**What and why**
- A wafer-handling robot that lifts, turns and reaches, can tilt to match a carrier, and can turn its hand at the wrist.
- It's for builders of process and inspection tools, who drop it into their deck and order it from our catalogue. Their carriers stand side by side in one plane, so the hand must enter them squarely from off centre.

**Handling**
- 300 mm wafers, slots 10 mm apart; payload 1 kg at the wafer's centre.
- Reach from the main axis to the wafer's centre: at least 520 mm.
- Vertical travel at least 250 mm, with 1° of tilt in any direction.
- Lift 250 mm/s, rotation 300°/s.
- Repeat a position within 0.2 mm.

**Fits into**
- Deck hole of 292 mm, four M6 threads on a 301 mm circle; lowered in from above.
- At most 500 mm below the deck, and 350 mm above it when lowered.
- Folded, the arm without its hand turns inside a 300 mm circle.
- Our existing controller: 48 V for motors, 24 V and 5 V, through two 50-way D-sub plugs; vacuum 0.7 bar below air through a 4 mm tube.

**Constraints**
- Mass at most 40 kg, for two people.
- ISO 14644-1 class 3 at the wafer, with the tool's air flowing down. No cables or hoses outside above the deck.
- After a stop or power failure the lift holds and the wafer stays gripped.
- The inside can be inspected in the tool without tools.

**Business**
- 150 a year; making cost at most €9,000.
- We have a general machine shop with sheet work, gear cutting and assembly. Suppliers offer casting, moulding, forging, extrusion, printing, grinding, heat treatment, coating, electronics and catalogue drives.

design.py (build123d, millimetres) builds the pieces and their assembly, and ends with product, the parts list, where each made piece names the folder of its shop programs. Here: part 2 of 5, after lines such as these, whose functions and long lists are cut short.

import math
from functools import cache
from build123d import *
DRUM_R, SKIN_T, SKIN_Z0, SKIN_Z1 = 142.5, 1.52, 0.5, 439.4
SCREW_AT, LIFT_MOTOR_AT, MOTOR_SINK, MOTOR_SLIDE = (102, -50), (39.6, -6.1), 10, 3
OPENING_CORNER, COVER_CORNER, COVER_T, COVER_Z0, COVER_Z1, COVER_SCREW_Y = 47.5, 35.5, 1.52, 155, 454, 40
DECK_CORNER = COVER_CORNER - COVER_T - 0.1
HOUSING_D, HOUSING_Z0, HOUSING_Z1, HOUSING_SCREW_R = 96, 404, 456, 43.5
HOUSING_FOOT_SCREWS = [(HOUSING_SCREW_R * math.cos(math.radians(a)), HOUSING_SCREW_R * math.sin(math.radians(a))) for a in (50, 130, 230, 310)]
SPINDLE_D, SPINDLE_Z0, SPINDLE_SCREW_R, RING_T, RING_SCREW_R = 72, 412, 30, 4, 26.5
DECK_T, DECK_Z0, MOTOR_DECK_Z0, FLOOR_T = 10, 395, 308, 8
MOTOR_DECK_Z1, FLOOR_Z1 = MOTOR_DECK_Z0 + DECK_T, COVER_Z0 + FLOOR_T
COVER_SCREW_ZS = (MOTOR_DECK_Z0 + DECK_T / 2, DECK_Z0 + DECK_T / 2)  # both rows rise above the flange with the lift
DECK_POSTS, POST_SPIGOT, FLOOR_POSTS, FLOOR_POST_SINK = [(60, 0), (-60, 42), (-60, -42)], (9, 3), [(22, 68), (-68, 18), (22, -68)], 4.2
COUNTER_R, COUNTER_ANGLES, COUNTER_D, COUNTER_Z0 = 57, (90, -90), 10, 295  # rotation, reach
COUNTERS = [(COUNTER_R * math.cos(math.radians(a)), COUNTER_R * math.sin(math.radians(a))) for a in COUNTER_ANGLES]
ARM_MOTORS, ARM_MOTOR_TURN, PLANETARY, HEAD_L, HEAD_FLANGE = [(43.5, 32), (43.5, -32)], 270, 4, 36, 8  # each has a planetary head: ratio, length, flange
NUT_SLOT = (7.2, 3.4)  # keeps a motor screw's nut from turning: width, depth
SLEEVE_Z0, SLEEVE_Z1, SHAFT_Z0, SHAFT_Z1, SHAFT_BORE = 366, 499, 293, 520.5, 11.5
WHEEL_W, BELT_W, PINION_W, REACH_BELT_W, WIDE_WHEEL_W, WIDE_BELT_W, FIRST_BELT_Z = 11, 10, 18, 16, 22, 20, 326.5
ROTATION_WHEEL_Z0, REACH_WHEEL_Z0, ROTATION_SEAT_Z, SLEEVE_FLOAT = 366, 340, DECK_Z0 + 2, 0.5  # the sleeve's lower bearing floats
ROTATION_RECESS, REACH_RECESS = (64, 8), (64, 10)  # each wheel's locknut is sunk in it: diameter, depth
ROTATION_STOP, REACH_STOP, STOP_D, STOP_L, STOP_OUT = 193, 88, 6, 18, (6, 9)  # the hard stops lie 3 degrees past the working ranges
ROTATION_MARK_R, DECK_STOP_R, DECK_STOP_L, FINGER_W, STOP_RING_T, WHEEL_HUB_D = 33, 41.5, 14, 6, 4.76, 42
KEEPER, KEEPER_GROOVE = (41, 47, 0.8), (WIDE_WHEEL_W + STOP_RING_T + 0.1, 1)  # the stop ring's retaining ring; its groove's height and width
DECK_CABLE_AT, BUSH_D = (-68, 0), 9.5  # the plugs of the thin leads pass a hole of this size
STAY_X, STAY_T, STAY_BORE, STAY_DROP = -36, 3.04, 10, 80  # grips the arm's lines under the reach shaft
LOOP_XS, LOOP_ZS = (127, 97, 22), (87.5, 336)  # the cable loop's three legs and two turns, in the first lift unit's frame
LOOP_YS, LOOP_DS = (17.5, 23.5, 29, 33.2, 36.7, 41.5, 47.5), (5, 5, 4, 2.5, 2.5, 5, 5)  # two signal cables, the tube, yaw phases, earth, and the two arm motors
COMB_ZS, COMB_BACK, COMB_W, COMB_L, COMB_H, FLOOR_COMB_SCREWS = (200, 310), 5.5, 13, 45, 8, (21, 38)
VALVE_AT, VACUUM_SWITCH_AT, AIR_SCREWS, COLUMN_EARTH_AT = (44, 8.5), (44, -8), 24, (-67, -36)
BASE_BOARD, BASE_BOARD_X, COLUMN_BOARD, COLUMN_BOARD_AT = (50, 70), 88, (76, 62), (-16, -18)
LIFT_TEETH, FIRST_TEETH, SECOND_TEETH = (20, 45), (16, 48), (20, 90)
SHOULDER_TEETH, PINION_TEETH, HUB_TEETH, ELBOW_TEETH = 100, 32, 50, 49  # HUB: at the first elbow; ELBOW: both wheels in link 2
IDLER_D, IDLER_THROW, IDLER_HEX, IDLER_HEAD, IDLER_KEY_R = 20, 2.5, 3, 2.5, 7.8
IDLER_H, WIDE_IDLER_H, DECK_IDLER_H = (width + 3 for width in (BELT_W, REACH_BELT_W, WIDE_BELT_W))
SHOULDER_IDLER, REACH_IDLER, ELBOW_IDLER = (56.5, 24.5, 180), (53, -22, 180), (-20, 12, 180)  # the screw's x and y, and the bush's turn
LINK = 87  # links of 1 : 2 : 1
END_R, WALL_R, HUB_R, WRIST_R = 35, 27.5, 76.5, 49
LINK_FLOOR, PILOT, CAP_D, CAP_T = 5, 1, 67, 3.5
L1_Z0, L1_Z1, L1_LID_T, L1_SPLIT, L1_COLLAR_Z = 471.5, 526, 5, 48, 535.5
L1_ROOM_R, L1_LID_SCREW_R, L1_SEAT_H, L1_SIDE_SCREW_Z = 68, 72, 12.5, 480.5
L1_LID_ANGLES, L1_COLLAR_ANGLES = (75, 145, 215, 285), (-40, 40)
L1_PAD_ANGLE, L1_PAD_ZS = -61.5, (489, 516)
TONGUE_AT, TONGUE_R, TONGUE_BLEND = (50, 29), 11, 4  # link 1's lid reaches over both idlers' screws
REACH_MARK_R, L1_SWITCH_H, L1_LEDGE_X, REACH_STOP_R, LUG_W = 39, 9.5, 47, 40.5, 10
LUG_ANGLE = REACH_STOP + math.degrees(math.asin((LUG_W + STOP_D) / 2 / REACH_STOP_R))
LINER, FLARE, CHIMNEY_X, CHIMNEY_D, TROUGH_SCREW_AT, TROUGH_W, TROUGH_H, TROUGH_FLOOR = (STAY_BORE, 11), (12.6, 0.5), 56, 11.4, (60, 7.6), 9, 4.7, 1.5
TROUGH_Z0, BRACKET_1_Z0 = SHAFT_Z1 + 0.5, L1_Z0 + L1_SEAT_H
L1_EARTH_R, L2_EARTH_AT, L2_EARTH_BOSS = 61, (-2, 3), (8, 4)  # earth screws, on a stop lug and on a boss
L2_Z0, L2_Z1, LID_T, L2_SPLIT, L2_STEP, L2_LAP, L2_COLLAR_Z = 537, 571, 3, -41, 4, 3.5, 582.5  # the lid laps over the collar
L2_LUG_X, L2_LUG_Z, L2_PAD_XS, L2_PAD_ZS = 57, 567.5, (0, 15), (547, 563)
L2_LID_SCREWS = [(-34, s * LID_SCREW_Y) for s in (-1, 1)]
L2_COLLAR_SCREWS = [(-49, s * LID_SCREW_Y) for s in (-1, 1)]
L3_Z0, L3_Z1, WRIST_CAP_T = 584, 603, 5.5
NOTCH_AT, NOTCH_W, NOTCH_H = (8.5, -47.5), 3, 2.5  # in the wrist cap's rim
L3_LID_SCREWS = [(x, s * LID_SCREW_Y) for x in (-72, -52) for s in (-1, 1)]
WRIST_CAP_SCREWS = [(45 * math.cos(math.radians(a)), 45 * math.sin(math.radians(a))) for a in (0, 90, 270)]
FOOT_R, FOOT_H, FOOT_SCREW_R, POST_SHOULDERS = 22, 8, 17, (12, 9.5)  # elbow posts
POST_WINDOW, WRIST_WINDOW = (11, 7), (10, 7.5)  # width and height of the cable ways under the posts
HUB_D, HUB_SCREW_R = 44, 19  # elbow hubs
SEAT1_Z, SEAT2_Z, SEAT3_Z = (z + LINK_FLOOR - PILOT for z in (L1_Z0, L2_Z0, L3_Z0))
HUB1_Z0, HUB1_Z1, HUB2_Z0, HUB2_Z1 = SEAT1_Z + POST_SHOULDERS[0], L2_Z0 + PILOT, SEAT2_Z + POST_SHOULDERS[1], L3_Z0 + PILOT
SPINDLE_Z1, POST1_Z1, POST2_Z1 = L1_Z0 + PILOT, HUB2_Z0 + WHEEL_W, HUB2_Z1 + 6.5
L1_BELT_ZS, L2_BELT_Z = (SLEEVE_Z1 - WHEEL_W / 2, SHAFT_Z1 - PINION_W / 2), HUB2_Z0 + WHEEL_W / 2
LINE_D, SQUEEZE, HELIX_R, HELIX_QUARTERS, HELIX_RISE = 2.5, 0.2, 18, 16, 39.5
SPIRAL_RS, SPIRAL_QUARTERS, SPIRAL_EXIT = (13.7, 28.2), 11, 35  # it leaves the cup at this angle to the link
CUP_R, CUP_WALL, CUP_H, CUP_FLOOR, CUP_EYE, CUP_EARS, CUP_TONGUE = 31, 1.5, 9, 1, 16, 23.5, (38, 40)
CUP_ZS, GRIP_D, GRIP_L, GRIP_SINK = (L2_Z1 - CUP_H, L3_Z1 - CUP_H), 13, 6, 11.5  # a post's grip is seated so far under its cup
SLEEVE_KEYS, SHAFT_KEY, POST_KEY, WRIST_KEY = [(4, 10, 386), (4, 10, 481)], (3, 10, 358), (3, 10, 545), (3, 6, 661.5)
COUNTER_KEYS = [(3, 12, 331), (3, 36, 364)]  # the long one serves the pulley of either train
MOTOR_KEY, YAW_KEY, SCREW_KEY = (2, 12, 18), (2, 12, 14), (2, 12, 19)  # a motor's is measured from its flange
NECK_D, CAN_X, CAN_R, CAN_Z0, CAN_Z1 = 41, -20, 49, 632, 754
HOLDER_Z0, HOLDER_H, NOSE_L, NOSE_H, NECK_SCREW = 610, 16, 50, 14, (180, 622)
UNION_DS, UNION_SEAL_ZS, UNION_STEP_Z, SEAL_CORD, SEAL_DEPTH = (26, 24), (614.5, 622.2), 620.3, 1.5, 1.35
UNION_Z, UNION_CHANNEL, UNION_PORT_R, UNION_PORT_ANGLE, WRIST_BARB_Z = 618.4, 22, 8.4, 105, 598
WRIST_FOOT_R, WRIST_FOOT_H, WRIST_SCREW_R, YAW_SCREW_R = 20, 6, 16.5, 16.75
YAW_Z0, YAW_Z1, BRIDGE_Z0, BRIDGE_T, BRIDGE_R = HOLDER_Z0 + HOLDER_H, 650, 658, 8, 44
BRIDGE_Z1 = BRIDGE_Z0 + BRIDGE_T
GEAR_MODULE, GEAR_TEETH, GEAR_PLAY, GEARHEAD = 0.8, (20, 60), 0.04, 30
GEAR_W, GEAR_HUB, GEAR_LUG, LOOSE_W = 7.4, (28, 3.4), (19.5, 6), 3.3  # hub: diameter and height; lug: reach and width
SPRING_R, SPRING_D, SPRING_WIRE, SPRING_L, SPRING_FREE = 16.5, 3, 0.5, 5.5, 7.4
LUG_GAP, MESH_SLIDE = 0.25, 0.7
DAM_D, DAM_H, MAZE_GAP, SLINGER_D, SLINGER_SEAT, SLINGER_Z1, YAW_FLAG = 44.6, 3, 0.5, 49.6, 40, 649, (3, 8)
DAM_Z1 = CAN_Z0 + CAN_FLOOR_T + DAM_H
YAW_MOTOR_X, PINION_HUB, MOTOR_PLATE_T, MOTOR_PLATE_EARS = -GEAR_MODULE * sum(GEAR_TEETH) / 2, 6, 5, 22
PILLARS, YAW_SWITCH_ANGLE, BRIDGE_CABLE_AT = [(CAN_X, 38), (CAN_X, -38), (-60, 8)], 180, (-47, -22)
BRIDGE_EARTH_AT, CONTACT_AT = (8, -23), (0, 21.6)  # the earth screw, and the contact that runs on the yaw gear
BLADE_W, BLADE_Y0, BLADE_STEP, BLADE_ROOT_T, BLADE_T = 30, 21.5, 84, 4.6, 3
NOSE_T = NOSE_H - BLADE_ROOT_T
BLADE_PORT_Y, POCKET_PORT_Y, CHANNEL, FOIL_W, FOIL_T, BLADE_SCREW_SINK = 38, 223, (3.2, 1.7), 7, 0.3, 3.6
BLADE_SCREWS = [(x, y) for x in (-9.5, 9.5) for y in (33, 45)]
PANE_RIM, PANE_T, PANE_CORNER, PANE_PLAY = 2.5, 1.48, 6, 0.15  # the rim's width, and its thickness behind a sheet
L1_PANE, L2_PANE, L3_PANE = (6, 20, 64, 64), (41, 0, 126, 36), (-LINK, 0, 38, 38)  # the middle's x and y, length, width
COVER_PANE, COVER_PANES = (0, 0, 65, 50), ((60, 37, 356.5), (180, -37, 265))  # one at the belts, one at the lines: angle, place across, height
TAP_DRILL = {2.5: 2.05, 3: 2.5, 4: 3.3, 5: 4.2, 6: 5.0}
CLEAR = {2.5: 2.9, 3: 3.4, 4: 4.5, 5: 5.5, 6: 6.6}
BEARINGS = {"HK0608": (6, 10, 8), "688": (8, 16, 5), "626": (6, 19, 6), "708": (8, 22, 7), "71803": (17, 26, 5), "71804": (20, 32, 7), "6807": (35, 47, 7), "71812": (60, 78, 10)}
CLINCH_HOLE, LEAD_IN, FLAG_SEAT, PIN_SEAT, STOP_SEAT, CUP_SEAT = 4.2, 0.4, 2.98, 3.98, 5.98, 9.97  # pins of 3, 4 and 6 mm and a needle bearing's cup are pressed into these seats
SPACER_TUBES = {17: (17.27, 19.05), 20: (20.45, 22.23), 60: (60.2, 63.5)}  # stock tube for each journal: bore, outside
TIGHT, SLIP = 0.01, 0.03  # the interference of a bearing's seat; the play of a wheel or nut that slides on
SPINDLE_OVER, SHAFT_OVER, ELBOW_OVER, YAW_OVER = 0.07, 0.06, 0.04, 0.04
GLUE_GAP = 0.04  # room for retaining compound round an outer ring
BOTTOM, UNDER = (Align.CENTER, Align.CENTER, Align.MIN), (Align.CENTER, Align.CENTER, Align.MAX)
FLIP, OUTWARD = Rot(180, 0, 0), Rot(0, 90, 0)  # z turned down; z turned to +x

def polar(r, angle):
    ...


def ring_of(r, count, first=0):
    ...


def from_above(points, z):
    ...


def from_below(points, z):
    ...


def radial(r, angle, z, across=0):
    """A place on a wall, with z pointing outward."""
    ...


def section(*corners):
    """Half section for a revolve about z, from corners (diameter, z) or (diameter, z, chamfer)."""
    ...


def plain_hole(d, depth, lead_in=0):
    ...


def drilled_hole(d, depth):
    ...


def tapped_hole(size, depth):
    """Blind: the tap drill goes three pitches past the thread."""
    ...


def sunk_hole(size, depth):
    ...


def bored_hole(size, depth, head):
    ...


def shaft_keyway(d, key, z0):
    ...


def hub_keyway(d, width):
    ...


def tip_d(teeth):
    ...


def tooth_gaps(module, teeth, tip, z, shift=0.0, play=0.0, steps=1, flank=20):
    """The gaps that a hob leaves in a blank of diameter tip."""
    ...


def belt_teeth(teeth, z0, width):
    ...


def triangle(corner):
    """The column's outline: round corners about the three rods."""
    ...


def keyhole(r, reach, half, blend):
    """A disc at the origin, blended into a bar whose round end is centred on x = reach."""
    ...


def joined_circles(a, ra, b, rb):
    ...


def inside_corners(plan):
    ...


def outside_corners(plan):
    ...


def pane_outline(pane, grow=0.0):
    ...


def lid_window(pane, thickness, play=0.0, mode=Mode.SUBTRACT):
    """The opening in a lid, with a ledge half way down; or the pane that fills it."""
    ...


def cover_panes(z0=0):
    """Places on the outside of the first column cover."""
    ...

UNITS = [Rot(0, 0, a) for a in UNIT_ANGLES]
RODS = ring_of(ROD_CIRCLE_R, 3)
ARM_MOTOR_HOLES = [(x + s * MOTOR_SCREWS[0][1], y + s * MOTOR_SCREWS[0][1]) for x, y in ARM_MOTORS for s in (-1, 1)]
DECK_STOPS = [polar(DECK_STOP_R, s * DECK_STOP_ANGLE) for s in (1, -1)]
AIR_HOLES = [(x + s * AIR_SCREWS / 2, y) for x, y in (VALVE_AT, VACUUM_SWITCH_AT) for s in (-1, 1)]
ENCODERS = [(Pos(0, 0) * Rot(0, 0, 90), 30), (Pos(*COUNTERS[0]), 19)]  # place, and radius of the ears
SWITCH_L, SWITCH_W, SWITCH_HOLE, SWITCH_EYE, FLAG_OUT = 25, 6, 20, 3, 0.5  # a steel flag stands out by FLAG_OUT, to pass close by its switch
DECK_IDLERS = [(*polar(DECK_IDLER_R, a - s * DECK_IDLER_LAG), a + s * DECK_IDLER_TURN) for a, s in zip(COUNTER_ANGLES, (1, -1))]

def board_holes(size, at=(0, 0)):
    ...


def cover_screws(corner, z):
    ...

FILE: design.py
def inner_spacer(bearing, span, over, stock):
    """Between the inner rings of a matched angular contact pair, back to back and span high over all. It is ground to the measured length between
    its housing's shoulders plus over, which holds for the drawn fits and goes in proportion to the measured ones; so the clamped pair is preloaded,
    but not jammed by its fits. Stock is what each end has before that."""
    journal, _, width = BEARINGS[bearing]
    (bore, d), low, high = SPACER_TUBES[journal], width - over / 2 - stock, span - width + over / 2 + stock
    with BuildPart() as spacer:
        revolve(section((bore, low), (d, low), (d, high), (bore, high)), Axis.Z)
    return spacer.part


def make_spindle_spacer(stock=0):
    return inner_spacer("71812", HOUSING_Z1 - SPINDLE_Z0, SPINDLE_OVER, stock)


def make_shaft_spacer(stock=0):
    return inner_spacer("71803", SLEEVE_Z1 - SLEEVE_Z0, SHAFT_OVER, stock)


def make_elbow_spacer_1(stock=0):
    return inner_spacer("71804", HUB1_Z1 - HUB1_Z0, ELBOW_OVER, stock)


def make_elbow_spacer_2(stock=0):
    return inner_spacer("71804", HUB2_Z1 - HUB2_Z0, ELBOW_OVER, stock)


def make_yaw_spacer(stock=0):
    return inner_spacer("71803", YAW_Z1 - YAW_Z0 + 2 * PILOT, YAW_OVER, stock)


def deck(thickness, rod_hole):
    """The rods' holes leave room for the full tilt."""
    extrude(triangle(DECK_CORNER), thickness)
    with Locations(from_above(RODS, thickness)):
        plain_hole(rod_hole, thickness)


def post_seats(places):
    """The posts' spigots line the two decks up."""
    with Locations(places):
        plain_hole(POST_SPIGOT[0], POST_SPIGOT[1] + 0.2, 0.3)
        plain_hole(CLEAR[5], DECK_T)


ROTATION_SWITCH_X = -ROTATION_MARK_R - STOP_D / 2 - 1 - SWITCH_HOLE


def make_bearing_deck():
    with BuildPart() as plate:
        deck(DECK_T, 38)
        with Locations((0, 0, DECK_T)):
            plain_hole(HOUSING_D, DECK_Z0 + DECK_T - HOUSING_Z0)
        with Locations((0, 0, HOUSING_Z0 - DECK_Z0)):
            plain_hole(BEARINGS["6807"][1], HOUSING_Z0 - ROTATION_SEAT_Z + SLEEVE_FLOAT, LEAD_IN)
            plain_hole(44, DECK_T)
        with Locations(from_below(COUNTERS, 0)):
            plain_hole(BEARINGS["626"][1] + GLUE_GAP, BEARINGS["626"][2], LEAD_IN)
            plain_hole(15, BEARINGS["626"][2] + 1)
            plain_hole(CLEAR[6], DECK_T)  # to push the shaft out
        with Locations(from_below(HOUSING_FOOT_SCREWS, 0)):
            plain_hole(CLEAR[4], DECK_T)
        with Locations(from_below([idler[:2] for idler in DECK_IDLERS], 0)):
            plain_hole(6.2, DECK_T)
        with Locations(from_below(DECK_STOPS, 0)):
            plain_hole(STOP_SEAT, DECK_T)
        post_seats(from_below(DECK_POSTS, 0))
        with Locations(from_below([(ROTATION_SWITCH_X, 0)], 0)):
            tapped_hole(3, 6.5)
        with Locations(cover_screws(DECK_CORNER, DECK_T / 2)):
            tapped_hole(3, 7.5)
    return plate.part


def make_motor_deck():  # a motor slides to tension its belt, and is tightened from below
    with BuildPart() as plate:
        deck(DECK_T, 39)
        with BuildSketch():
            with Locations(ARM_MOTORS):
                SlotCenterToCenter(MOTOR_SLIDE, 30.2)
            with Locations(ARM_MOTOR_HOLES):
                SlotCenterToCenter(MOTOR_SLIDE, CLEAR[4])
        extrude(amount=DECK_T, mode=Mode.SUBTRACT)
        with BuildSketch(Plane.XY.offset(DECK_T)):
            with Locations(ARM_MOTOR_HOLES):
                SlotCenterToCenter(2 * MOTOR_SLIDE, NUT_SLOT[0])
        extrude(amount=-NUT_SLOT[1], mode=Mode.SUBTRACT)
        with Locations((0, 0, DECK_T)):
            plain_hole(18, DECK_T)
        with Locations(from_above(COUNTERS, DECK_T)):
            plain_hole(BEARINGS["626"][1], BEARINGS["626"][2] + 0.15, LEAD_IN)  # a little end float
            plain_hole(12, DECK_T)
        post_seats(from_above(DECK_POSTS, DECK_T))
        with Locations(from_above(FLOOR_POSTS, DECK_T)):
            bored_hole(4, DECK_T, FLOOR_POST_SINK)  # under the first belts
        with Locations((STAY_X, 0, DECK_T)):
            plain_hole(4, DECK_T)
        with Locations(from_above([DECK_CABLE_AT], DECK_T)):
            plain_hole(BUSH_D, DECK_T)
        with Locations([place * Pos(s * ear, 0, DECK_T) for place, ear in ENCODERS for s in (-1, 1)]):
            plain_hole(3, DECK_T)
        with Locations(cover_screws(DECK_CORNER, DECK_T / 2)):
            tapped_hole(3, 7.5)
    return plate.part


def make_column_floor():
    with BuildPart() as plate:
        deck(FLOOR_T, 51)
        with BuildSketch():
            with Locations(UNITS[0] * Pos(LOOP_XS[2] - 2.5, (LOOP_YS[0] + LOOP_YS[-1]) / 2)):
                SlotCenterToCenter(LOOP_YS[-1] - LOOP_YS[0], 11, rotation=90)
        extrude(amount=FLOOR_T, mode=Mode.SUBTRACT)
        with Locations(from_above(board_holes(COLUMN_BOARD, COLUMN_BOARD_AT) + AIR_HOLES, FLOOR_T)):
            plain_hole(3, FLOOR_T)
        with Locations([UNITS[0] * Pos(LOOP_XS[2] + COMB_BACK, y, FLOOR_T) for y in FLOOR_COMB_SCREWS]):
            plain_hole(3, FLOOR_T)
        with Locations((*COLUMN_EARTH_AT, FLOOR_T)):
            plain_hole(4, FLOOR_T)
        with Locations(from_above(FLOOR_POSTS, FLOOR_T)):
            plain_hole(CLEAR[4], FLOOR_T)
    return plate.part


COVER_SEAM = 0.6


def make_column_cover():  # one of three, each round a corner, that come off one by one; in view when the lift rises
    with BuildPart() as cover:
        with BuildSketch():
            add(triangle(COVER_CORNER))
            add(triangle(COVER_CORNER - COVER_T), mode=Mode.SUBTRACT)
            for angle in (0, 60):  # the seams lie in the middle of two sides
                with Locations(Rot(0, 0, angle) * Pos(0, COVER_SEAM / 2)):
                    Rectangle(2 * DRUM_R, DRUM_R, align=(Align.CENTER, Align.MIN), mode=Mode.INTERSECT)
        extrude(amount=COVER_Z1 - COVER_Z0)
        for place in cover_panes(COVER_Z0):
            extrude(place * pane_outline(COVER_PANE), 3, both=True, mode=Mode.SUBTRACT)
        with Locations([p for z in COVER_SCREW_ZS for p in cover_screws(COVER_CORNER, z - COVER_Z0)]):
            plain_hole(CLEAR[3], COVER_T)
    return cover.part


def make_column_pane():  # its outer face is z = 0, and its rim lies behind the cover
    with BuildPart() as pane:
        extrude(pane_outline(COVER_PANE, -PANE_PLAY), -COVER_T - PANE_T)
        extrude(Pos(0, 0, -COVER_T) * pane_outline(COVER_PANE, PANE_RIM), -PANE_T)
    return pane.part


def make_deck_post():
    height, spigot, long = DECK_Z0 - MOTOR_DECK_Z1, POST_SPIGOT[0] - 0.02, POST_SPIGOT[1]
    with BuildPart() as post:
        revolve(section((0, -long), (spigot, -long, LEAD_IN), (spigot, 0), (12, 0, 0.3), (12, height, 0.3), (spigot, height), (spigot, height + long, LEAD_IN), (0, height + long)), Axis.Z)
        with Locations(Pos(0, 0, -long) * FLIP, Pos(0, 0, height + long)):
            tapped_hole(5, 15)
    return post.part


def make_floor_post():
    height = MOTOR_DECK_Z0 - FLOOR_Z1
    with BuildPart() as post:
        revolve(section((0, 0), (10, 0, LEAD_IN), (10, height, LEAD_IN), (0, height)), Axis.Z)
        with Locations(FLIP, Pos(0, 0, height)):
            tapped_hole(4, 13)
    return post.part


def make_harness_stay():  # its bush grips the arm's lines: their helix stands on it, and they lie still below it
    with BuildPart() as stay:
        with BuildSketch():
            joined_circles((STAY_X, 0), 6, (0, 0), STAY_BORE / 2 + 4)
            Circle(STAY_BORE / 2, mode=Mode.SUBTRACT)
            with Locations((STAY_X, 0)):
                Circle(CLEAR[4] / 2, mode=Mode.SUBTRACT)
        extrude(amount=STAY_T)
    return stay.part


def make_countershaft():
    journal, width, body = BEARINGS["626"][0] + TIGHT / 2, BEARINGS["626"][2], COUNTER_D - 0.02
    low, high = MOTOR_DECK_Z1 - COUNTER_Z0, DECK_Z0 - COUNTER_Z0
    with BuildPart() as shaft:
        revolve(section((0, 0), (6 - SLIP, 0, LEAD_IN), (6 - SLIP, low - width), (journal, low - width), (journal, low), (body, low, 0.3), (body, high, 0.3), (journal, high), (journal, high + width, LEAD_IN), (0, high + width)), Axis.Z)
        for key in COUNTER_KEYS:
            shaft_keyway(COUNTER_D, key, COUNTER_Z0)
    return shaft.part


def make_rotation_sleeve():  # both ends are threaded M35 x 1.5
    journal, _, width = BEARINGS["6807"]
    seat, deep = BEARINGS["71803"][1] - TIGHT, BEARINGS["71803"][2]
    height, low, high = SLEEVE_Z1 - SLEEVE_Z0, HOUSING_Z0 - SLEEVE_Z0, SPINDLE_Z1 - width - SLEEVE_Z0
    end = journal - 0.07  # wheels and nuts slide on
    with BuildPart() as sleeve:
        revolve(section((seat, 0, LEAD_IN), (end, 0, 1), (end, low - width), (journal, low - width), (journal, low), (38, low), (38, high), (journal, high),
                        (journal, high + width), (end, high + width), (end, height, 1), (seat, height, LEAD_IN), (seat, height - deep), (24, height - deep), (24, deep), (seat, deep)), Axis.Z)
        for key in SLEEVE_KEYS:
            shaft_keyway(journal, key, SLEEVE_Z0)
    return sleeve.part


SHAFT_NUT_Z = REACH_WHEEL_Z0 + REACH_RECESS[1]
SHAFT_THREAD_Z = SHAFT_NUT_Z - 6


def make_reach_shaft():  # hollow for the harness, threaded M17 x 1 under its wheel
    journal = BEARINGS["71803"][0] + TIGHT
    height, collar, thread = SHAFT_Z1 - SHAFT_Z0, SLEEVE_Z1 - SHAFT_Z0, SHAFT_THREAD_Z - SHAFT_Z0
    pinion, seat = tip_d(PINION_TEETH), SLEEVE_Z0 - SHAFT_Z0
    with BuildPart() as shaft:
        revolve(section((SHAFT_BORE, 0, 0.5), (15 - SLIP, 0, LEAD_IN), (15 - SLIP, thread), (17 - SLIP, thread, 0.7), (17 - SLIP, seat), (journal, seat),
                        (journal, collar), (19.4, collar), (19.4, height - PINION_W), (pinion, height - PINION_W), (pinion, height), (SHAFT_BORE, height, 0.8)), Axis.Z)
        belt_teeth(PINION_TEETH, height - PINION_W, PINION_W)
        shaft_keyway(17, SHAFT_KEY, SHAFT_Z0)
    return shaft.part


def keyed_wheel(teeth, width, bore, height, hub, land, key, recess, pins=(), groove=None):
    """Teeth at z = 0, hub above them. The land on the hub bears on a bearing's inner ring; the recess (diameter, depth) takes a locknut and its socket."""
    mouth = [(bore, recess[1]), (recess[0], recess[1]), (recess[0], 0)]
    notch = [(hub, groove[0]), (KEEPER[0], groove[0]), (KEEPER[0], sum(groove)), (hub, sum(groove))] if groove else []
    with BuildPart() as wheel:
        revolve(section(*mouth, (tip_d(teeth), 0), (tip_d(teeth), width), (hub, width), *notch, (hub, height - 0.5, 0.3), (land, height - 0.5), (land, height), (bore, height, 0.3)), Axis.Z)
        belt_teeth(teeth, 0, width)
        hub_keyway(bore, key)
        for x, seat, depth in pins:
            with Locations((x, 0, width)):
                drilled_hole(seat, depth) if depth < width else plain_hole(seat, width)
    return wheel.part


def make_rotation_wheel():  # its stop pin is also the flag of the home switch
    return keyed_wheel(SECOND_TEETH[1], WIDE_WHEEL_W, 35, ROTATION_SEAT_Z - ROTATION_WHEEL_Z0, WHEEL_HUB_D, 38, 4, ROTATION_RECESS,
                       [(-ROTATION_MARK_R, STOP_SEAT, STOP_L - STOP_OUT[0] + 0.5)], KEEPER_GROOVE)


def make_stop_ring():  # it rides on the rotation wheel, whose pin drives its finger against one of the deck's two: a stop past a full turn
    with BuildPart() as ring:
        with BuildSketch() as plan:
            Circle(ROTATION_MARK_R - STOP_D)
            Rectangle(DECK_STOP_R + STOP_D / 2, FINGER_W, align=(Align.MIN, Align.CENTER))
            fillet(inside_corners(plan), 2)
            Circle(WHEEL_HUB_D / 2 + 0.1, mode=Mode.SUBTRACT)
        extrude(amount=STOP_RING_T)
    return ring.part


def make_reach_wheel():
    return keyed_wheel(SECOND_TEETH[1], WIDE_WHEEL_W, 17, SLEEVE_Z0 - REACH_WHEEL_Z0, 26, 19.4, 3, REACH_RECESS)


def make_shoulder_wheel():
    return keyed_wheel(SHOULDER_TEETH, WHEEL_W, 35, SLEEVE_Z1 - SPINDLE_Z1, WHEEL_HUB_D, 38, 4, (68, 8), [(-REACH_MARK_R, PIN_SEAT, WHEEL_W), (REACH_STOP_R, STOP_SEAT, WHEEL_W)])


def make_post_wheel():
    return keyed_wheel(ELBOW_TEETH, WHEEL_W, 20, POST1_Z1 - HUB1_Z1, 28, 22.4, 3, (41, 6))


# ================================================================ arm
def link_1_outline():
    return keyhole(HUB_R, LINK, END_R, 25)


def link_2_outline():
    with BuildSketch() as shape:
        SlotCenterToCenter(2 * LINK, 2 * END_R)
    return shape.sketch


def link_3_outline():
    return keyhole(WRIST_R, -LINK, END_R, 12)


def post_seat(x, top):
    """Seat and screw holes for an elbow post."""
    with Locations((x, 0, top)):
        plain_hole(2 * FOOT_R, top - LINK_FLOOR + PILOT)
    with Locations(from_below([(x + dx, dy) for dx, dy in ring_of(FOOT_SCREW_R, 4, 45)], 0)):
        plain_hole(CLEAR[4], LINK_FLOOR)


def hub_seat(x):
    """Pilot and screw holes for an elbow hub."""
    with Locations(Pos(x, 0, 0) * FLIP):
        plain_hole(HUB_D, PILOT)
        plain_hole(32.5, LINK_FLOOR)
        with Locations(ring_of(HUB_SCREW_R, 6, 30)):
            plain_hole(CLEAR[3], LINK_FLOOR)


def cup_seat(x, top):
    """The ledge that a coil cup lies on, under the lid."""
    with Locations((x, 0, top)):
        plain_hole(2 * CUP_R, CUP_H)


REACH_SWITCH_X = -REACH_MARK_R + SWITCH_EYE - SWITCH_HOLE


def make_link_1():
    """The shoulder axis is z."""
    height = L1_Z1 - L1_Z0
    with BuildPart() as link:
        extrude(link_1_outline(), height)
        with BuildSketch(Plane.XY.offset(L1_SEAT_H)):
            Circle(L1_ROOM_R)
            joined_circles((0, 0), 53, (LINK, 0), WALL_R)
            with Locations(SHOULDER_IDLER[:2]):
                Circle(IDLER_D / 2 + IDLER_THROW + 1.5)
        extrude(amount=height, mode=Mode.SUBTRACT)
        for low, high in ((L1_SWITCH_H, L1_SEAT_H), (LINK_FLOOR, L1_SWITCH_H)):
            with BuildSketch(Plane.XY.offset(low)) as sump:
                Circle(L1_ROOM_R)
                with Locations((L1_LEDGE_X, 0)):  # ledge for the idlers' bracket
                    Rectangle(LINK, 2 * L1_ROOM_R, align=(Align.MIN, Align.CENTER), mode=Mode.SUBTRACT)
                with Locations([Rot(0, 0, s * LUG_ANGLE) * Pos(L1_ROOM_R, 0) for s in (-1, 1)]):  # the shoulder wheel's pin stops on these lugs
                    SlotCenterToCenter(2 * (L1_ROOM_R - REACH_STOP_R + 1), LUG_W, mode=Mode.SUBTRACT)
                if low == LINK_FLOOR:
                    with Locations((-L1_ROOM_R, 0)):  # pad for the home switch
                        SlotCenterToCenter(2 * (L1_ROOM_R - REACH_MARK_R), 10, mode=Mode.SUBTRACT)
                fillet(outside_corners(sump), 10)
                Rectangle(LINK, 22, align=(Align.MIN, Align.CENTER))  # cable way to the post
            extrude(amount=high - low, mode=Mode.SUBTRACT)
        post_seat(LINK, L1_SEAT_H)
        with Locations(FLIP):
            plain_hole(SPINDLE_D, PILOT)
            plain_hole(44, LINK_FLOOR)
            with Locations(ring_of(SPINDLE_SCREW_R, 6, 30)):
                plain_hole(CLEAR[4], LINK_FLOOR)
        with Locations((REACH_SWITCH_X, 0, L1_SWITCH_H)):
            plain_hole(3, L1_SWITCH_H)
        with Locations((*polar(L1_EARTH_R, LUG_ANGLE), L1_SEAT_H)):
            tapped_hole(3, 6.5)
        with Locations(from_above([SHOULDER_IDLER[:2], REACH_IDLER[:2]], L1_SEAT_H)):
            plain_hole(6, L1_SEAT_H)
        with Locations([(*polar(L1_LID_SCREW_R, a), height) for a in L1_LID_ANGLES + L1_COLLAR_ANGLES]):
            tapped_hole(2.5, 7)
        with Locations([radial(HUB_R, L1_PAD_ANGLE, z - L1_Z0) for z in L1_PAD_ZS]):
            sunk_hole(2.5, HUB_R - L1_ROOM_R + 1)
        with Locations([Pos(LINK, 0) * radial(END_R, a, L1_SIDE_SCREW_Z - L1_Z0) for a in (90, 270)]):
            bored_hole(3, END_R - FOOT_R + 1, 3)
    return link.part


def part_of(outline, x, side):
    """What lies on one side of a seam across a lid."""
    with BuildSketch() as shape:
        add(outline)
        with Locations((x + side * 0.1, 0)):
            Rectangle(300, 300, align=(Align.MIN if side > 0 else Align.MAX, Align.CENTER), mode=Mode.INTERSECT)
    return shape.sketch


def link_1_top(side):
    """The lid (-1) or the collar (1). With the lid off and the arm stretched out, straight keys reach both idlers past the end of link 2."""
    gap = side * 0.1
    with BuildSketch() as seam:
        with Locations((L1_SPLIT + gap, 0)):
            Rectangle(300, 300, align=(Align.MAX, Align.CENTER))
        with Locations([(TONGUE_AT[0], s * TONGUE_AT[1]) for s in (-1, 1)]):
            Circle(TONGUE_R + gap)
        fillet(inside_corners(seam), TONGUE_BLEND - gap)
    with BuildSketch() as shape:
        add(link_1_outline())
        add(seam.sketch, mode=Mode.SUBTRACT if side > 0 else Mode.INTERSECT)
    return shape.sketch


def make_link_1_lid():
    with BuildPart() as lid:
        extrude(link_1_top(-1), L1_LID_T)
        lid_window(L1_PANE, L1_LID_T)
        with Locations([(*polar(L1_LID_SCREW_R, a), L1_LID_T) for a in L1_LID_ANGLES]):
            sunk_hole(2.5, L1_LID_T)
    return lid.part


def collar(outline, x, thickness, height, screws):
    """The end of a lid, raised to close the gap round an elbow hub."""
    with BuildPart() as lid:
        extrude(outline, thickness)
        with Locations((x, 0)):
            Cylinder(END_R, height, align=BOTTOM)
        with Locations((x, 0, height)):
            plain_hole(HUB_D + 1, height)
        with Locations(from_above(screws, thickness)):
            sunk_hole(2.5, thickness)
    return lid.part


def make_link_1_collar():
    return collar(link_1_top(1), LINK, L1_LID_T, L1_COLLAR_Z - L1_Z1, [polar(L1_LID_SCREW_R, a) for a in L1_COLLAR_ANGLES])


def link_2_side_screws(z0=0):
    lugs = [radial(END_R, a, L2_LUG_Z - z0, s * L2_LUG_X) for a, s in ((90, -1), (270, 1))]
    return lugs + [radial(END_R, 90, z - z0, -x) for x in L2_PAD_XS for z in L2_PAD_ZS]


def make_link_2():
    """The elbows lie at x = LINK and x = -LINK."""
    height = L2_Z1 - L2_Z0
    with BuildPart() as link:
        extrude(link_2_outline(), height)
        with BuildSketch(Plane.XY.offset(LINK_FLOOR)):
            SlotCenterToCenter(2 * LINK, 2 * WALL_R)
        extrude(amount=height, mode=Mode.SUBTRACT)
        with Locations((L2_SPLIT, 0, height - L2_STEP)):
            Box(2 * LINK, 2 * LINK, L2_STEP, align=(Align.MAX, Align.CENTER, Align.MIN), mode=Mode.SUBTRACT)
        hub_seat(LINK)
        cup_seat(LINK, height)
        post_seat(-LINK, LINK_FLOOR)
        with Locations((*ELBOW_IDLER[:2], LINK_FLOOR)):
            plain_hole(8, 2.6)  # room for the tip of the idler's screw
        with Locations((*L2_EARTH_AT, LINK_FLOOR)):
            Cylinder(L2_EARTH_BOSS[0] / 2, L2_EARTH_BOSS[1], align=BOTTOM)
        with Locations((*L2_EARTH_AT, LINK_FLOOR + L2_EARTH_BOSS[1])):
            tapped_hole(3, 5.2)
        with Locations(from_above(L2_LID_SCREWS, height) + from_above(L2_COLLAR_SCREWS, height - L2_STEP)):
            tapped_hole(2.5, 7)
        with Locations(link_2_side_screws(L2_Z0)):
            sunk_hole(2.5, END_R - WALL_R)
    return link.part


def make_link_2_lid():
    lug = 5.5
    with BuildPart() as lid:
        extrude(part_of(link_2_outline(), L2_SPLIT - L2_LAP, 1), LID_T)
        lid_window(L2_PANE, LID_T)
        with Locations([(L2_LUG_X, s * (WALL_R - 0.05 - lug / 2)) for s in (-1, 1)]):
            Box(10, lug, 2 * (L2_Z1 - L2_LUG_Z), align=UNDER)
        with Locations([radial(WALL_R, a, L2_LUG_Z - L2_Z1, s * L2_LUG_X) for a, s in ((90, -1), (270, 1))]):
            plain_hole(2.5, lug + 1)
        with Locations(from_above(L2_LID_SCREWS, LID_T)):
            sunk_hole(2.5, LID_T)
    return lid.part


def make_link_2_collar():
    with BuildPart() as lid:
        add(collar(part_of(link_2_outline(), L2_SPLIT, -1), -LINK, LID_T + L2_STEP, L2_COLLAR_Z - L2_Z1 + L2_STEP, L2_COLLAR_SCREWS))
        with Locations((L2_SPLIT - L2_LAP - 0.1, 0, L2_STEP - 0.1)):  # rebate for the lid
            Box(2 * L2_LAP, 2 * LINK, 2 * LID_T, align=(Align.MIN, Align.CENTER, Align.MIN), mode=Mode.SUBTRACT)
    return lid.part

def make_link_3():
    """The wrist axis is z."""
    height = L3_Z1 - L3_Z0
    with BuildPart() as link:
        extrude(link_3_outline(), height)
        extrude(Pos(0, 0, LINK_FLOOR) * keyhole(WRIST_R - END_R + WALL_R, -LINK, WALL_R, 16), height, mode=Mode.SUBTRACT)
        hub_seat(-LINK)
        cup_seat(-LINK, height)
        with Locations((0, 0, LINK_FLOOR)):
            plain_hole(2 * WRIST_FOOT_R, PILOT)
        with Locations(from_below(ring_of(WRIST_SCREW_R, 4, 45), 0)):
            sunk_hole(3, LINK_FLOOR)
        with Locations(from_above(L3_LID_SCREWS + WRIST_CAP_SCREWS, height)):
            tapped_hole(2.5, 7)
    return link.part


def make_link_3_lid():
    with BuildPart() as lid:
        with BuildSketch():
            add(part_of(link_3_outline(), -38, -1))
            Circle(WRIST_R + 0.15, mode=Mode.SUBTRACT)
        extrude(amount=LID_T)
        lid_window(L3_PANE, LID_T)
        with Locations(from_above(L3_LID_SCREWS, LID_T)):
            sunk_hole(2.5, LID_T)
    return lid.part


def lid_pane(pane, thickness):
    """As thick as its lid, so that it also closes what lies under it."""
    with BuildPart() as sheet:
        lid_window(pane, thickness, PANE_PLAY, Mode.ADD)
    return sheet.part


def make_link_1_pane():  # over the lines' trough and both belts
    return lid_pane(L1_PANE, L1_LID_T)


def make_link_2_pane():  # over the belt and the lines' spiral
    return lid_pane(L2_PANE, LID_T)


def make_link_3_pane():  # over the lines' spiral
    return lid_pane(L3_PANE, LID_T)


def make_wrist_cap():
    with BuildPart() as cap:
        revolve(section((UNION_DS[0] + 0.5, 0), (2 * WRIST_R, 0), (2 * WRIST_R, WRIST_CAP_T, LEAD_IN), (UNION_DS[0] + 0.5, WRIST_CAP_T)), Axis.Z)
        with Locations(from_above(WRIST_CAP_SCREWS, WRIST_CAP_T)):
            sunk_hole(2.5, WRIST_CAP_T)
        with BuildSketch(Plane.XY.offset(WRIST_CAP_T)):
            with Locations(Pos(*NOTCH_AT) * Pos(0, -NOTCH_W / 2)):
                SlotCenterToCenter(NOTCH_W, NOTCH_W, rotation=90)
        extrude(amount=-NOTCH_H, mode=Mode.SUBTRACT)
    return cap.part


def make_elbow_cap():
    face = 0.5  # the middle stands proud of the rim
    with BuildPart() as cap:
        revolve(section((0, 0), (CAP_D - 12, 0), (CAP_D - 12, face), (CAP_D, face, 0.8), (CAP_D, CAP_T), (0, CAP_T)), Axis.Z)
        with Locations(from_below(ring_of(FOOT_SCREW_R, 4, 45), 0)):
            sunk_hole(4, CAP_T)
    return cap.part


def make_coil_cup():  # lines the spiral's room. Its ears key it between the link's walls, and the slot in its tongue grips the spiral's outer end
    play, exit_way = 0.15, Rot(0, 0, 90 + SPIRAL_EXIT) * Pos(SPIRAL_RS[1], 0)
    with BuildPart() as cup:
        with BuildSketch() as plan:
            Circle(CUP_R - play)
            Rectangle(CUP_EARS, 2 * (WALL_R - play), align=(Align.MAX, Align.CENTER))
            Rectangle(*CUP_TONGUE, align=(Align.MAX, Align.CENTER))
            fillet(inside_corners(plan), 2)
        extrude(amount=CUP_H)
        with BuildSketch(Plane.XY.offset(CUP_FLOOR)) as room:
            Circle(CUP_R - CUP_WALL)
            with Locations(exit_way):
                Rectangle(LINE_D - SQUEEZE, CUP_TONGUE[0], align=(Align.CENTER, Align.MIN))
            fillet(ShapeList(inside_corners(room)).sort_by(Axis.X)[0], 0.5)
        extrude(amount=CUP_H, mode=Mode.SUBTRACT)
        Cylinder(CUP_EYE / 2, CUP_FLOOR, align=BOTTOM, mode=Mode.SUBTRACT)
    return cup.part


def cable_window(reach, width, height):
    """A slot under a post's foot, from its bore toward -x."""
    Box(reach + 1, width, height, align=(Align.MAX, Align.CENTER, Align.MIN), mode=Mode.SUBTRACT)


def elbow_post(shoulder, bearings, height, cup):
    """The top is threaded M20 x 1, and its mouth takes the grip at the spiral's inner end."""
    journal, foot, grip = BEARINGS["71804"][0] + TIGHT, 2 * FOOT_R - 0.04, cup - GRIP_SINK
    revolve(section((12, 0), (foot, 0, LEAD_IN), (foot, FOOT_H, LEAD_IN), (23.4, FOOT_H), (23.4, shoulder), (journal, shoulder),
                    (journal, bearings), (20 - SLIP, bearings), (20 - SLIP, height, 0.7), (GRIP_D, height, 0.8), (GRIP_D, grip), (12, grip)), Axis.Z)
    cable_window(FOOT_R, *POST_WINDOW)
    with Locations(from_below(ring_of(FOOT_SCREW_R, 4, 45), 0)):
        plain_hole(4, FOOT_H)


def make_elbow_post_1():
    with BuildPart() as post:
        elbow_post(*(z - SEAT1_Z for z in (HUB1_Z0, HUB1_Z1, POST1_Z1, CUP_ZS[0])))
        shaft_keyway(20, POST_KEY, SEAT1_Z)
        with Locations([radial(FOOT_R, a, L1_SIDE_SCREW_Z - SEAT1_Z) for a in (90, 270)]):
            tapped_hole(3, 7.5)
    return post.part


def make_elbow_post_2():
    with BuildPart() as post:
        elbow_post(*(z - SEAT2_Z for z in (HUB2_Z0, HUB2_Z1, POST2_Z1, CUP_ZS[1])))
    return post.part


def elbow_hub(height, teeth, toothed):
    seat, width = BEARINGS["71804"][1] - TIGHT, BEARINGS["71804"][2]
    tip, neck = tip_d(teeth), HUB_D - 0.04
    with BuildPart() as hub:
        revolve(section((seat, 0, LEAD_IN), (tip, 0), (tip, toothed), (neck, toothed), (neck, height, 0.3), (seat, height, 0.3),
                        (seat, height - width), (29, height - width), (29, width), (seat, width)), Axis.Z)
        belt_teeth(teeth, 0, toothed)
        with Locations(from_above(ring_of(HUB_SCREW_R, 6, 30), height)):
            tapped_hole(3, 7.5)
    return hub.part


def make_elbow_hub_1():  # takes both belts of link 1
    return elbow_hub(HUB1_Z1 - HUB1_Z0, HUB_TEETH, SHAFT_Z1 - HUB1_Z0)


def make_elbow_hub_2():
    return elbow_hub(HUB2_Z1 - HUB2_Z0, ELBOW_TEETH, WHEEL_W)


def make_idler_bracket_1():  # it lies on link 1's ledge, under both idlers' screws, and carries the lines' chimney
    low, high = (z - h / 2 - BRACKET_1_Z0 for z, h in zip(L1_BELT_ZS, (IDLER_H, WIDE_IDLER_H)))
    shoulder, reach, chimney, seat = SHOULDER_IDLER[:2], REACH_IDLER[:2], (CHIMNEY_X, 0), TROUGH_Z0 - BRACKET_1_Z0
    with BuildPart() as bracket:
        with BuildSketch() as plan:
            joined_circles(polar(L1_ROOM_R - 7, L1_PAD_ANGLE), 10, reach, 9)
            Circle(L1_ROOM_R, mode=Mode.INTERSECT)
            joined_circles(reach, 9, chimney, 7)
            joined_circles(chimney, 7, shoulder, 9)
            fillet(inside_corners(plan), 9)
        extrude(amount=low)
        with BuildSketch():
            with Locations(Rot(0, 0, L1_PAD_ANGLE) * Pos(L1_ROOM_R, 0)):
                Rectangle(16, 12)
            Circle(L1_ROOM_R, mode=Mode.INTERSECT)
        extrude(amount=L1_PAD_ZS[1] + 4 - BRACKET_1_Z0)
        with Locations(reach):
            Cylinder(7.5, high, align=BOTTOM)
        with BuildSketch():
            joined_circles(chimney, CHIMNEY_D / 2, TROUGH_SCREW_AT, 2.5)
        extrude(amount=seat)
        with Locations(chimney):
            Cylinder(CHIMNEY_D / 2, seat + TROUGH_FLOOR, align=BOTTOM)
        with Locations((*chimney, seat + TROUGH_FLOOR), Pos(*chimney) * FLIP):
            plain_hole(BUSH_D, seat, 0.3)
        with Locations((*TROUGH_SCREW_AT, seat)):
            tapped_hole(2.5, 6)
        with Locations((*shoulder, low), (*reach, high)):
            plain_hole(6.2, high)
        with Locations([radial(L1_ROOM_R, L1_PAD_ANGLE, z - BRACKET_1_Z0) for z in L1_PAD_ZS]):
            plain_hole(2.5, 8)
    return bracket.part


def make_cable_trough():  # leads the lines over the pinion and its belt, and holds the reach shaft's liner; the lid closes it
    with BuildPart() as trough:
        with BuildSketch() as plan:
            with Locations((CHIMNEY_X / 2, 0)):
                SlotCenterToCenter(CHIMNEY_X, TROUGH_W + 6)
            joined_circles((CHIMNEY_X, 0), TROUGH_W / 2 + 3, TROUGH_SCREW_AT, 4.5)
            fillet(inside_corners(plan), 3.5)
        extrude(amount=TROUGH_H)
        with BuildSketch(Plane.XY.offset(TROUGH_FLOOR)):
            SlotCenterToCenter(2 * CHIMNEY_X, TROUGH_W)
        extrude(amount=TROUGH_H, mode=Mode.SUBTRACT)
        with Locations((0, 0, TROUGH_H)):
            plain_hole(LINER[1] - 0.1, TROUGH_H)
            plain_hole(FLARE[0] + 0.2, TROUGH_H - TROUGH_FLOOR + FLARE[1])
        with Locations((CHIMNEY_X, 0, TROUGH_H)):
            plain_hole(CHIMNEY_D + 0.1, TROUGH_H)
        with Locations((*TROUGH_SCREW_AT, TROUGH_H)):
            sunk_hole(2.5, TROUGH_H)
    return trough.part


def make_idler_bracket_2():
    floor, (x, y, _) = L2_Z0 + LINK_FLOOR, ELBOW_IDLER
    low, x0, x1 = L2_BELT_Z - IDLER_H / 2 - floor, L2_PAD_XS[0] - 5, L2_PAD_XS[1] + 5
    with BuildPart() as bracket:
        with Locations((x1, WALL_R)):
            Box(x1 - x0, 7, L2_PAD_ZS[1] + 4 - floor, align=(Align.MAX, Align.MAX, Align.MIN))
        with BuildSketch() as plan:
            with Locations((x1, WALL_R)):
                Rectangle(x1 - x, 7, align=(Align.MAX, Align.MAX))
            with Locations((x, WALL_R)):
                Rectangle(18, WALL_R - y, align=(Align.CENTER, Align.MAX))
            with Locations((x, y)):
                Circle(9)
            fillet(inside_corners(plan), 4.5)
        extrude(amount=low)
        with Locations((x, y, low)):
            plain_hole(6, low)
        with Locations([radial(WALL_R, 90, z - floor, -pad) for pad in L2_PAD_XS for z in L2_PAD_ZS]):
            plain_hole(2.5, 7)
    return bracket.part


# ================================================================ wrist
WRIST_POST_Z1, SEAL_FLOORS = BRIDGE_Z1 + 5.5, [d - 2 * SEAL_DEPTH for d in UNION_DS]  # the seals are greased, and squeezed by a tenth


def make_wrist_post():  # its collar is the still half of the rotary vacuum joint; the top is threaded M17 x 1
    journal, foot, (neck, head) = BEARINGS["71803"][0] + TIGHT, 2 * WRIST_FOOT_R - 0.04, (d - 0.2 for d in UNION_DS)
    height, seat, bearings, port, low, high = (z - SEAT3_Z for z in (WRIST_POST_Z1, YAW_Z0 - PILOT, YAW_Z1 + PILOT, UNION_Z, *UNION_SEAL_ZS))
    floors = ((low, neck, SEAL_FLOORS[0], neck), (port, neck, UNION_CHANNEL, head), (high, head, SEAL_FLOORS[1], head))  # seal, vacuum, seal
    grooves = [c for z, under, floor, over in floors for c in ((under, z - 1), (floor, z - 1), (floor, z + 1), (over, z + 1))]
    with BuildPart() as post:
        revolve(section((10, 0), (foot, 0, LEAD_IN), (foot, WRIST_FOOT_H, LEAD_IN), (neck, WRIST_FOOT_H), *grooves, (head, seat - 0.5, LEAD_IN), (19.4, seat - 0.5), (19.4, seat),
                        (journal, seat), (journal, bearings), (17 - SLIP, bearings), (17 - SLIP, height, 0.7), (10, height, 0.6)), Axis.Z)
        cable_window(WRIST_FOOT_R, *WRIST_WINDOW)
        shaft_keyway(17, WRIST_KEY, SEAT3_Z)
        with Locations(from_below(ring_of(WRIST_SCREW_R, 4, 45), 0)):
            plain_hole(3, WRIST_FOOT_H)
        with Locations(from_below([polar(UNION_PORT_R, UNION_PORT_ANGLE)], 0)):
            drilled_hole(TAP_DRILL[4], port + 1.5)
            plain_hole(4, 5.5)  # thread for the plug
        with Locations(radial(neck / 2, UNION_PORT_ANGLE, WRIST_BARB_Z - SEAT3_Z)):
            tapped_hole(3, 3.5)
        with Locations(radial(neck / 2, UNION_PORT_ANGLE, port)):
            plain_hole(1.8, neck / 2 - UNION_PORT_R)
    return post.part


def make_tool_holder():
    with BuildPart() as holder:
        with BuildSketch(Plane.XY.offset(BLADE_ROOT_T)) as plan:
            Circle(NECK_D / 2)
            Rectangle(BLADE_W, NOSE_L, align=(Align.CENTER, Align.MIN))
            fillet(inside_corners(plan), 7)
        extrude(amount=NOSE_T)
        Cylinder(NECK_D / 2, HOLDER_H, align=BOTTOM)
        with Locations(FLIP):
            plain_hole(UNION_DS[0], UNION_STEP_Z - HOLDER_Z0, 0.8)
        with Locations(Pos(0, 0, UNION_STEP_Z - HOLDER_Z0) * FLIP):
            plain_hole(UNION_DS[1], HOLDER_H, 0.6)
        with Locations((0, 0, HOLDER_H)):
            plain_hole(BEARINGS["71803"][1], PILOT)
        with Locations(radial(NECK_D / 2, NECK_SCREW[0], NECK_SCREW[1] - HOLDER_Z0)):
            tapped_hole(2.5, 4.8)
        with Locations(from_above(ring_of(YAW_SCREW_R, 4, 45), HOLDER_H)):
            tapped_hole(3, 11.5)
        with Locations(from_above(BLADE_SCREWS, NOSE_H)):
            bored_hole(3, NOSE_T, BLADE_SCREW_SINK)  # reached from above when the blade points away from the can
        with Locations(radial(NOSE_L, 90, UNION_Z - HOLDER_Z0)):
            plain_hole(TAP_DRILL[4], NOSE_L - UNION_DS[0] / 2 + 0.5)
            plain_hole(4, 5.5)  # thread for the plug
        with Locations(from_below([(0, BLADE_PORT_Y)], BLADE_ROOT_T)):
            plain_hole(6.2, 0.8)  # O-ring
            plain_hole(2.4, UNION_Z - HOLDER_Z0 - BLADE_ROOT_T)
    return holder.part


SLINGER_Z0, SLINGER_SEAT_Z = DAM_Z1 - DAM_H + MAZE_GAP, DAM_Z1 + MAZE_GAP
YAW_SWITCH_Z, YAW_FLAG_Z, YAW_FLAG_R = DAM_Z1 + SWITCH_W / 2, (SLINGER_SEAT_Z + SLINGER_Z1) / 2, SLINGER_D / 2 + 0.3 - YAW_FLAG[1]


def make_yaw_shaft():
    seat, width = BEARINGS["71803"][1] - TIGHT, BEARINGS["71803"][2]
    height, deep, step, top = YAW_Z1 - YAW_Z0, width - PILOT, SLINGER_SEAT_Z - YAW_Z0, SLINGER_SEAT - SLIP
    with BuildPart() as shaft:
        revolve(section((seat, 0, 0.3), (NECK_D, 0), (NECK_D, step), (top, step), (top, height, 0.3), (seat, height, 0.3), (seat, height - deep), (24, height - deep), (24, deep), (seat, deep)), Axis.Z)
        with Locations(from_above(ring_of(YAW_SCREW_R, 4, 45), height)):
            plain_hole(CLEAR[3], height)
        with Locations(radial(SLINGER_SEAT / 2, YAW_SWITCH_ANGLE, YAW_FLAG_Z - YAW_Z0)):
            drilled_hole(FLAG_SEAT, SLINGER_SEAT / 2 - YAW_FLAG_R + 0.6)
    return shaft.part


def make_yaw_slinger():  # throws what the gears shed onto the can's floor, outside the dam; the home switch's flag pins it to the shaft
    lip, seat, height = DAM_D + 2 * MAZE_GAP, SLINGER_SEAT_Z - SLINGER_Z0, SLINGER_Z1 - SLINGER_Z0
    with BuildPart() as slinger:
        revolve(section((lip, 0), (SLINGER_D, 0), (SLINGER_D, height, 0.3), (SLINGER_SEAT, height), (SLINGER_SEAT, seat), (lip, seat)), Axis.Z)
        with Locations(radial(SLINGER_D / 2, YAW_SWITCH_ANGLE, YAW_FLAG_Z - SLINGER_Z0)):
            plain_hole(YAW_FLAG[0], (SLINGER_D - SLINGER_SEAT) / 2 + 1)
    return slinger.part


def gear_tip(teeth):
    return GEAR_MODULE * (teeth + 2)


def gear_teeth(teeth, z0, width, steps):
    extrude(tooth_gaps(GEAR_MODULE, teeth, gear_tip(teeth), z0, play=GEAR_PLAY, steps=steps), width, dir=(0, 0, 1), mode=Mode.SUBTRACT)


def make_yaw_gear(toothed=True):  # the fixed half: its screws pass four lugs, on which the springs stand
    teeth, (hub, under) = GEAR_TEETH[1], GEAR_HUB
    with BuildPart() as gear:
        with BuildSketch() as plan:
            Circle(hub / 2)
            with PolarLocations(0, 4, 45):
                Rectangle(*GEAR_LUG, align=(Align.MIN, Align.CENTER))
            fillet(inside_corners(plan) + outside_corners(plan), 1.3)
        extrude(amount=under)
        with Locations((0, 0, under)):
            Cylinder(gear_tip(teeth) / 2, GEAR_W - under, align=BOTTOM)
        with Locations(FLIP):
            plain_hole(BEARINGS["71803"][1], PILOT)
            plain_hole(24, GEAR_W)
        with Locations(from_above(ring_of(YAW_SCREW_R, 4, 45), GEAR_W)):
            sunk_hole(3, GEAR_W)
        if toothed:
            gear_teeth(teeth, under, GEAR_W - under, steps=2)
    return gear.part


def make_sprung_gear(toothed=True):  # the loose half: each window holds a lug and a spring
    teeth, (reach, lug) = GEAR_TEETH[1], GEAR_LUG
    with BuildPart() as gear:
        Cylinder(gear_tip(teeth) / 2, LOOSE_W, align=BOTTOM)
        with BuildSketch() as windows:
            Circle(GEAR_HUB[0] / 2 + 0.03)
            with Locations([Rot(0, 0, 45 + 90 * k) * Pos(0, lug / 2 + SPRING_L) for k in range(4)]):
                RectangleRounded(reach + 0.3, lug + SPRING_L + LUG_GAP, 1.3, align=(Align.MIN, Align.MAX))
            fillet([v for v in inside_corners(windows) if (math.degrees(math.atan2(v.Y, v.X)) - 45) % 90 > 60], 1.5)  # clear of the lugs' roots
        extrude(amount=LOOSE_W, mode=Mode.SUBTRACT)
        if toothed:
            gear_teeth(teeth, 0, LOOSE_W, steps=2)
    return gear.part


def make_yaw_pinion(stock=0):  # hardened; the teeth run in a film of PFPE clean-room grease
    teeth, height, bore = GEAR_TEETH[0], PINION_HUB + GEAR_W + 1, 6 - 2 * stock
    with BuildPart() as pinion:
        revolve(section((bore, 0), (13.6, 0, 0.3), (13.6, PINION_HUB), (gear_tip(teeth), PINION_HUB), (gear_tip(teeth), height), (bore, height, 0.3)), Axis.Z)
        gear_teeth(teeth, PINION_HUB, GEAR_W + 1, steps=4)
        hub_keyway(6, YAW_KEY[0])
        with Locations(radial(6.8, 90, PINION_HUB / 2)):
            plain_hole(3, 5)
    return pinion.part


def make_wrist_spacer():
    height = BRIDGE_Z0 - YAW_Z1 - PILOT
    with BuildPart() as spacer:
        revolve(section((17.1, 0), (19.8, 0), (19.8, height), (17.1, height)), Axis.Z)
    return spacer.part


YAW_MOTOR_SCREWS, MOTOR_PLATE_SCREWS = ring_of(13, 4, 45), ring_of(MOTOR_PLATE_EARS, 2, 90)


def make_yaw_motor_plate():  # it slides on its two screws to set the yaw gears' mesh
    with BuildPart() as plate:
        with BuildSketch():
            Polygon(*sorted(YAW_MOTOR_SCREWS + MOTOR_PLATE_SCREWS, key=lambda p: math.atan2(p[1], p[0])), align=None)
            offset(amount=5.5)
            with Locations(MOTOR_PLATE_SCREWS):
                SlotCenterToCenter(2 * MESH_SLIDE, CLEAR[3], mode=Mode.SUBTRACT)
        extrude(amount=MOTOR_PLATE_T)
        with Locations((0, 0, MOTOR_PLATE_T)):
            plain_hole(21, 2.2)
            plain_hole(17.5, MOTOR_PLATE_T)
        with Locations(from_below(YAW_MOTOR_SCREWS, 0)):
            sunk_hole(3, MOTOR_PLATE_T)
    return plate.part


def make_wrist_bridge():  # keyed to the post, it carries the yaw motor and the can
    with BuildPart() as bridge:
        with Locations((CAN_X, 0)):
            Cylinder(BRIDGE_R, BRIDGE_T, align=BOTTOM)
        with Locations((0, 0, BRIDGE_T)):
            plain_hole(17, BRIDGE_T)
        hub_keyway(17, WRIST_KEY[0])
        with Locations((YAW_MOTOR_X, 0, BRIDGE_T)):
            plain_hole(20, BRIDGE_T)  # the pinion passes, out of mesh
            with Locations(MOTOR_PLATE_SCREWS):
                plain_hole(3, BRIDGE_T)
        with Locations(from_above(PILLARS, BRIDGE_T)):
            plain_hole(CLEAR[3], BRIDGE_T)
        with Locations(from_above([BRIDGE_CABLE_AT], BRIDGE_T)):
            plain_hole(BUSH_D, BRIDGE_T)
        for at, size in ((BRIDGE_EARTH_AT, 3), (CONTACT_AT, 4)):
            with Locations((*at, BRIDGE_T)):
                plain_hole(size, BRIDGE_T)
    return bridge.part


YAW_SWITCH_R = SLINGER_D / 2 + 1
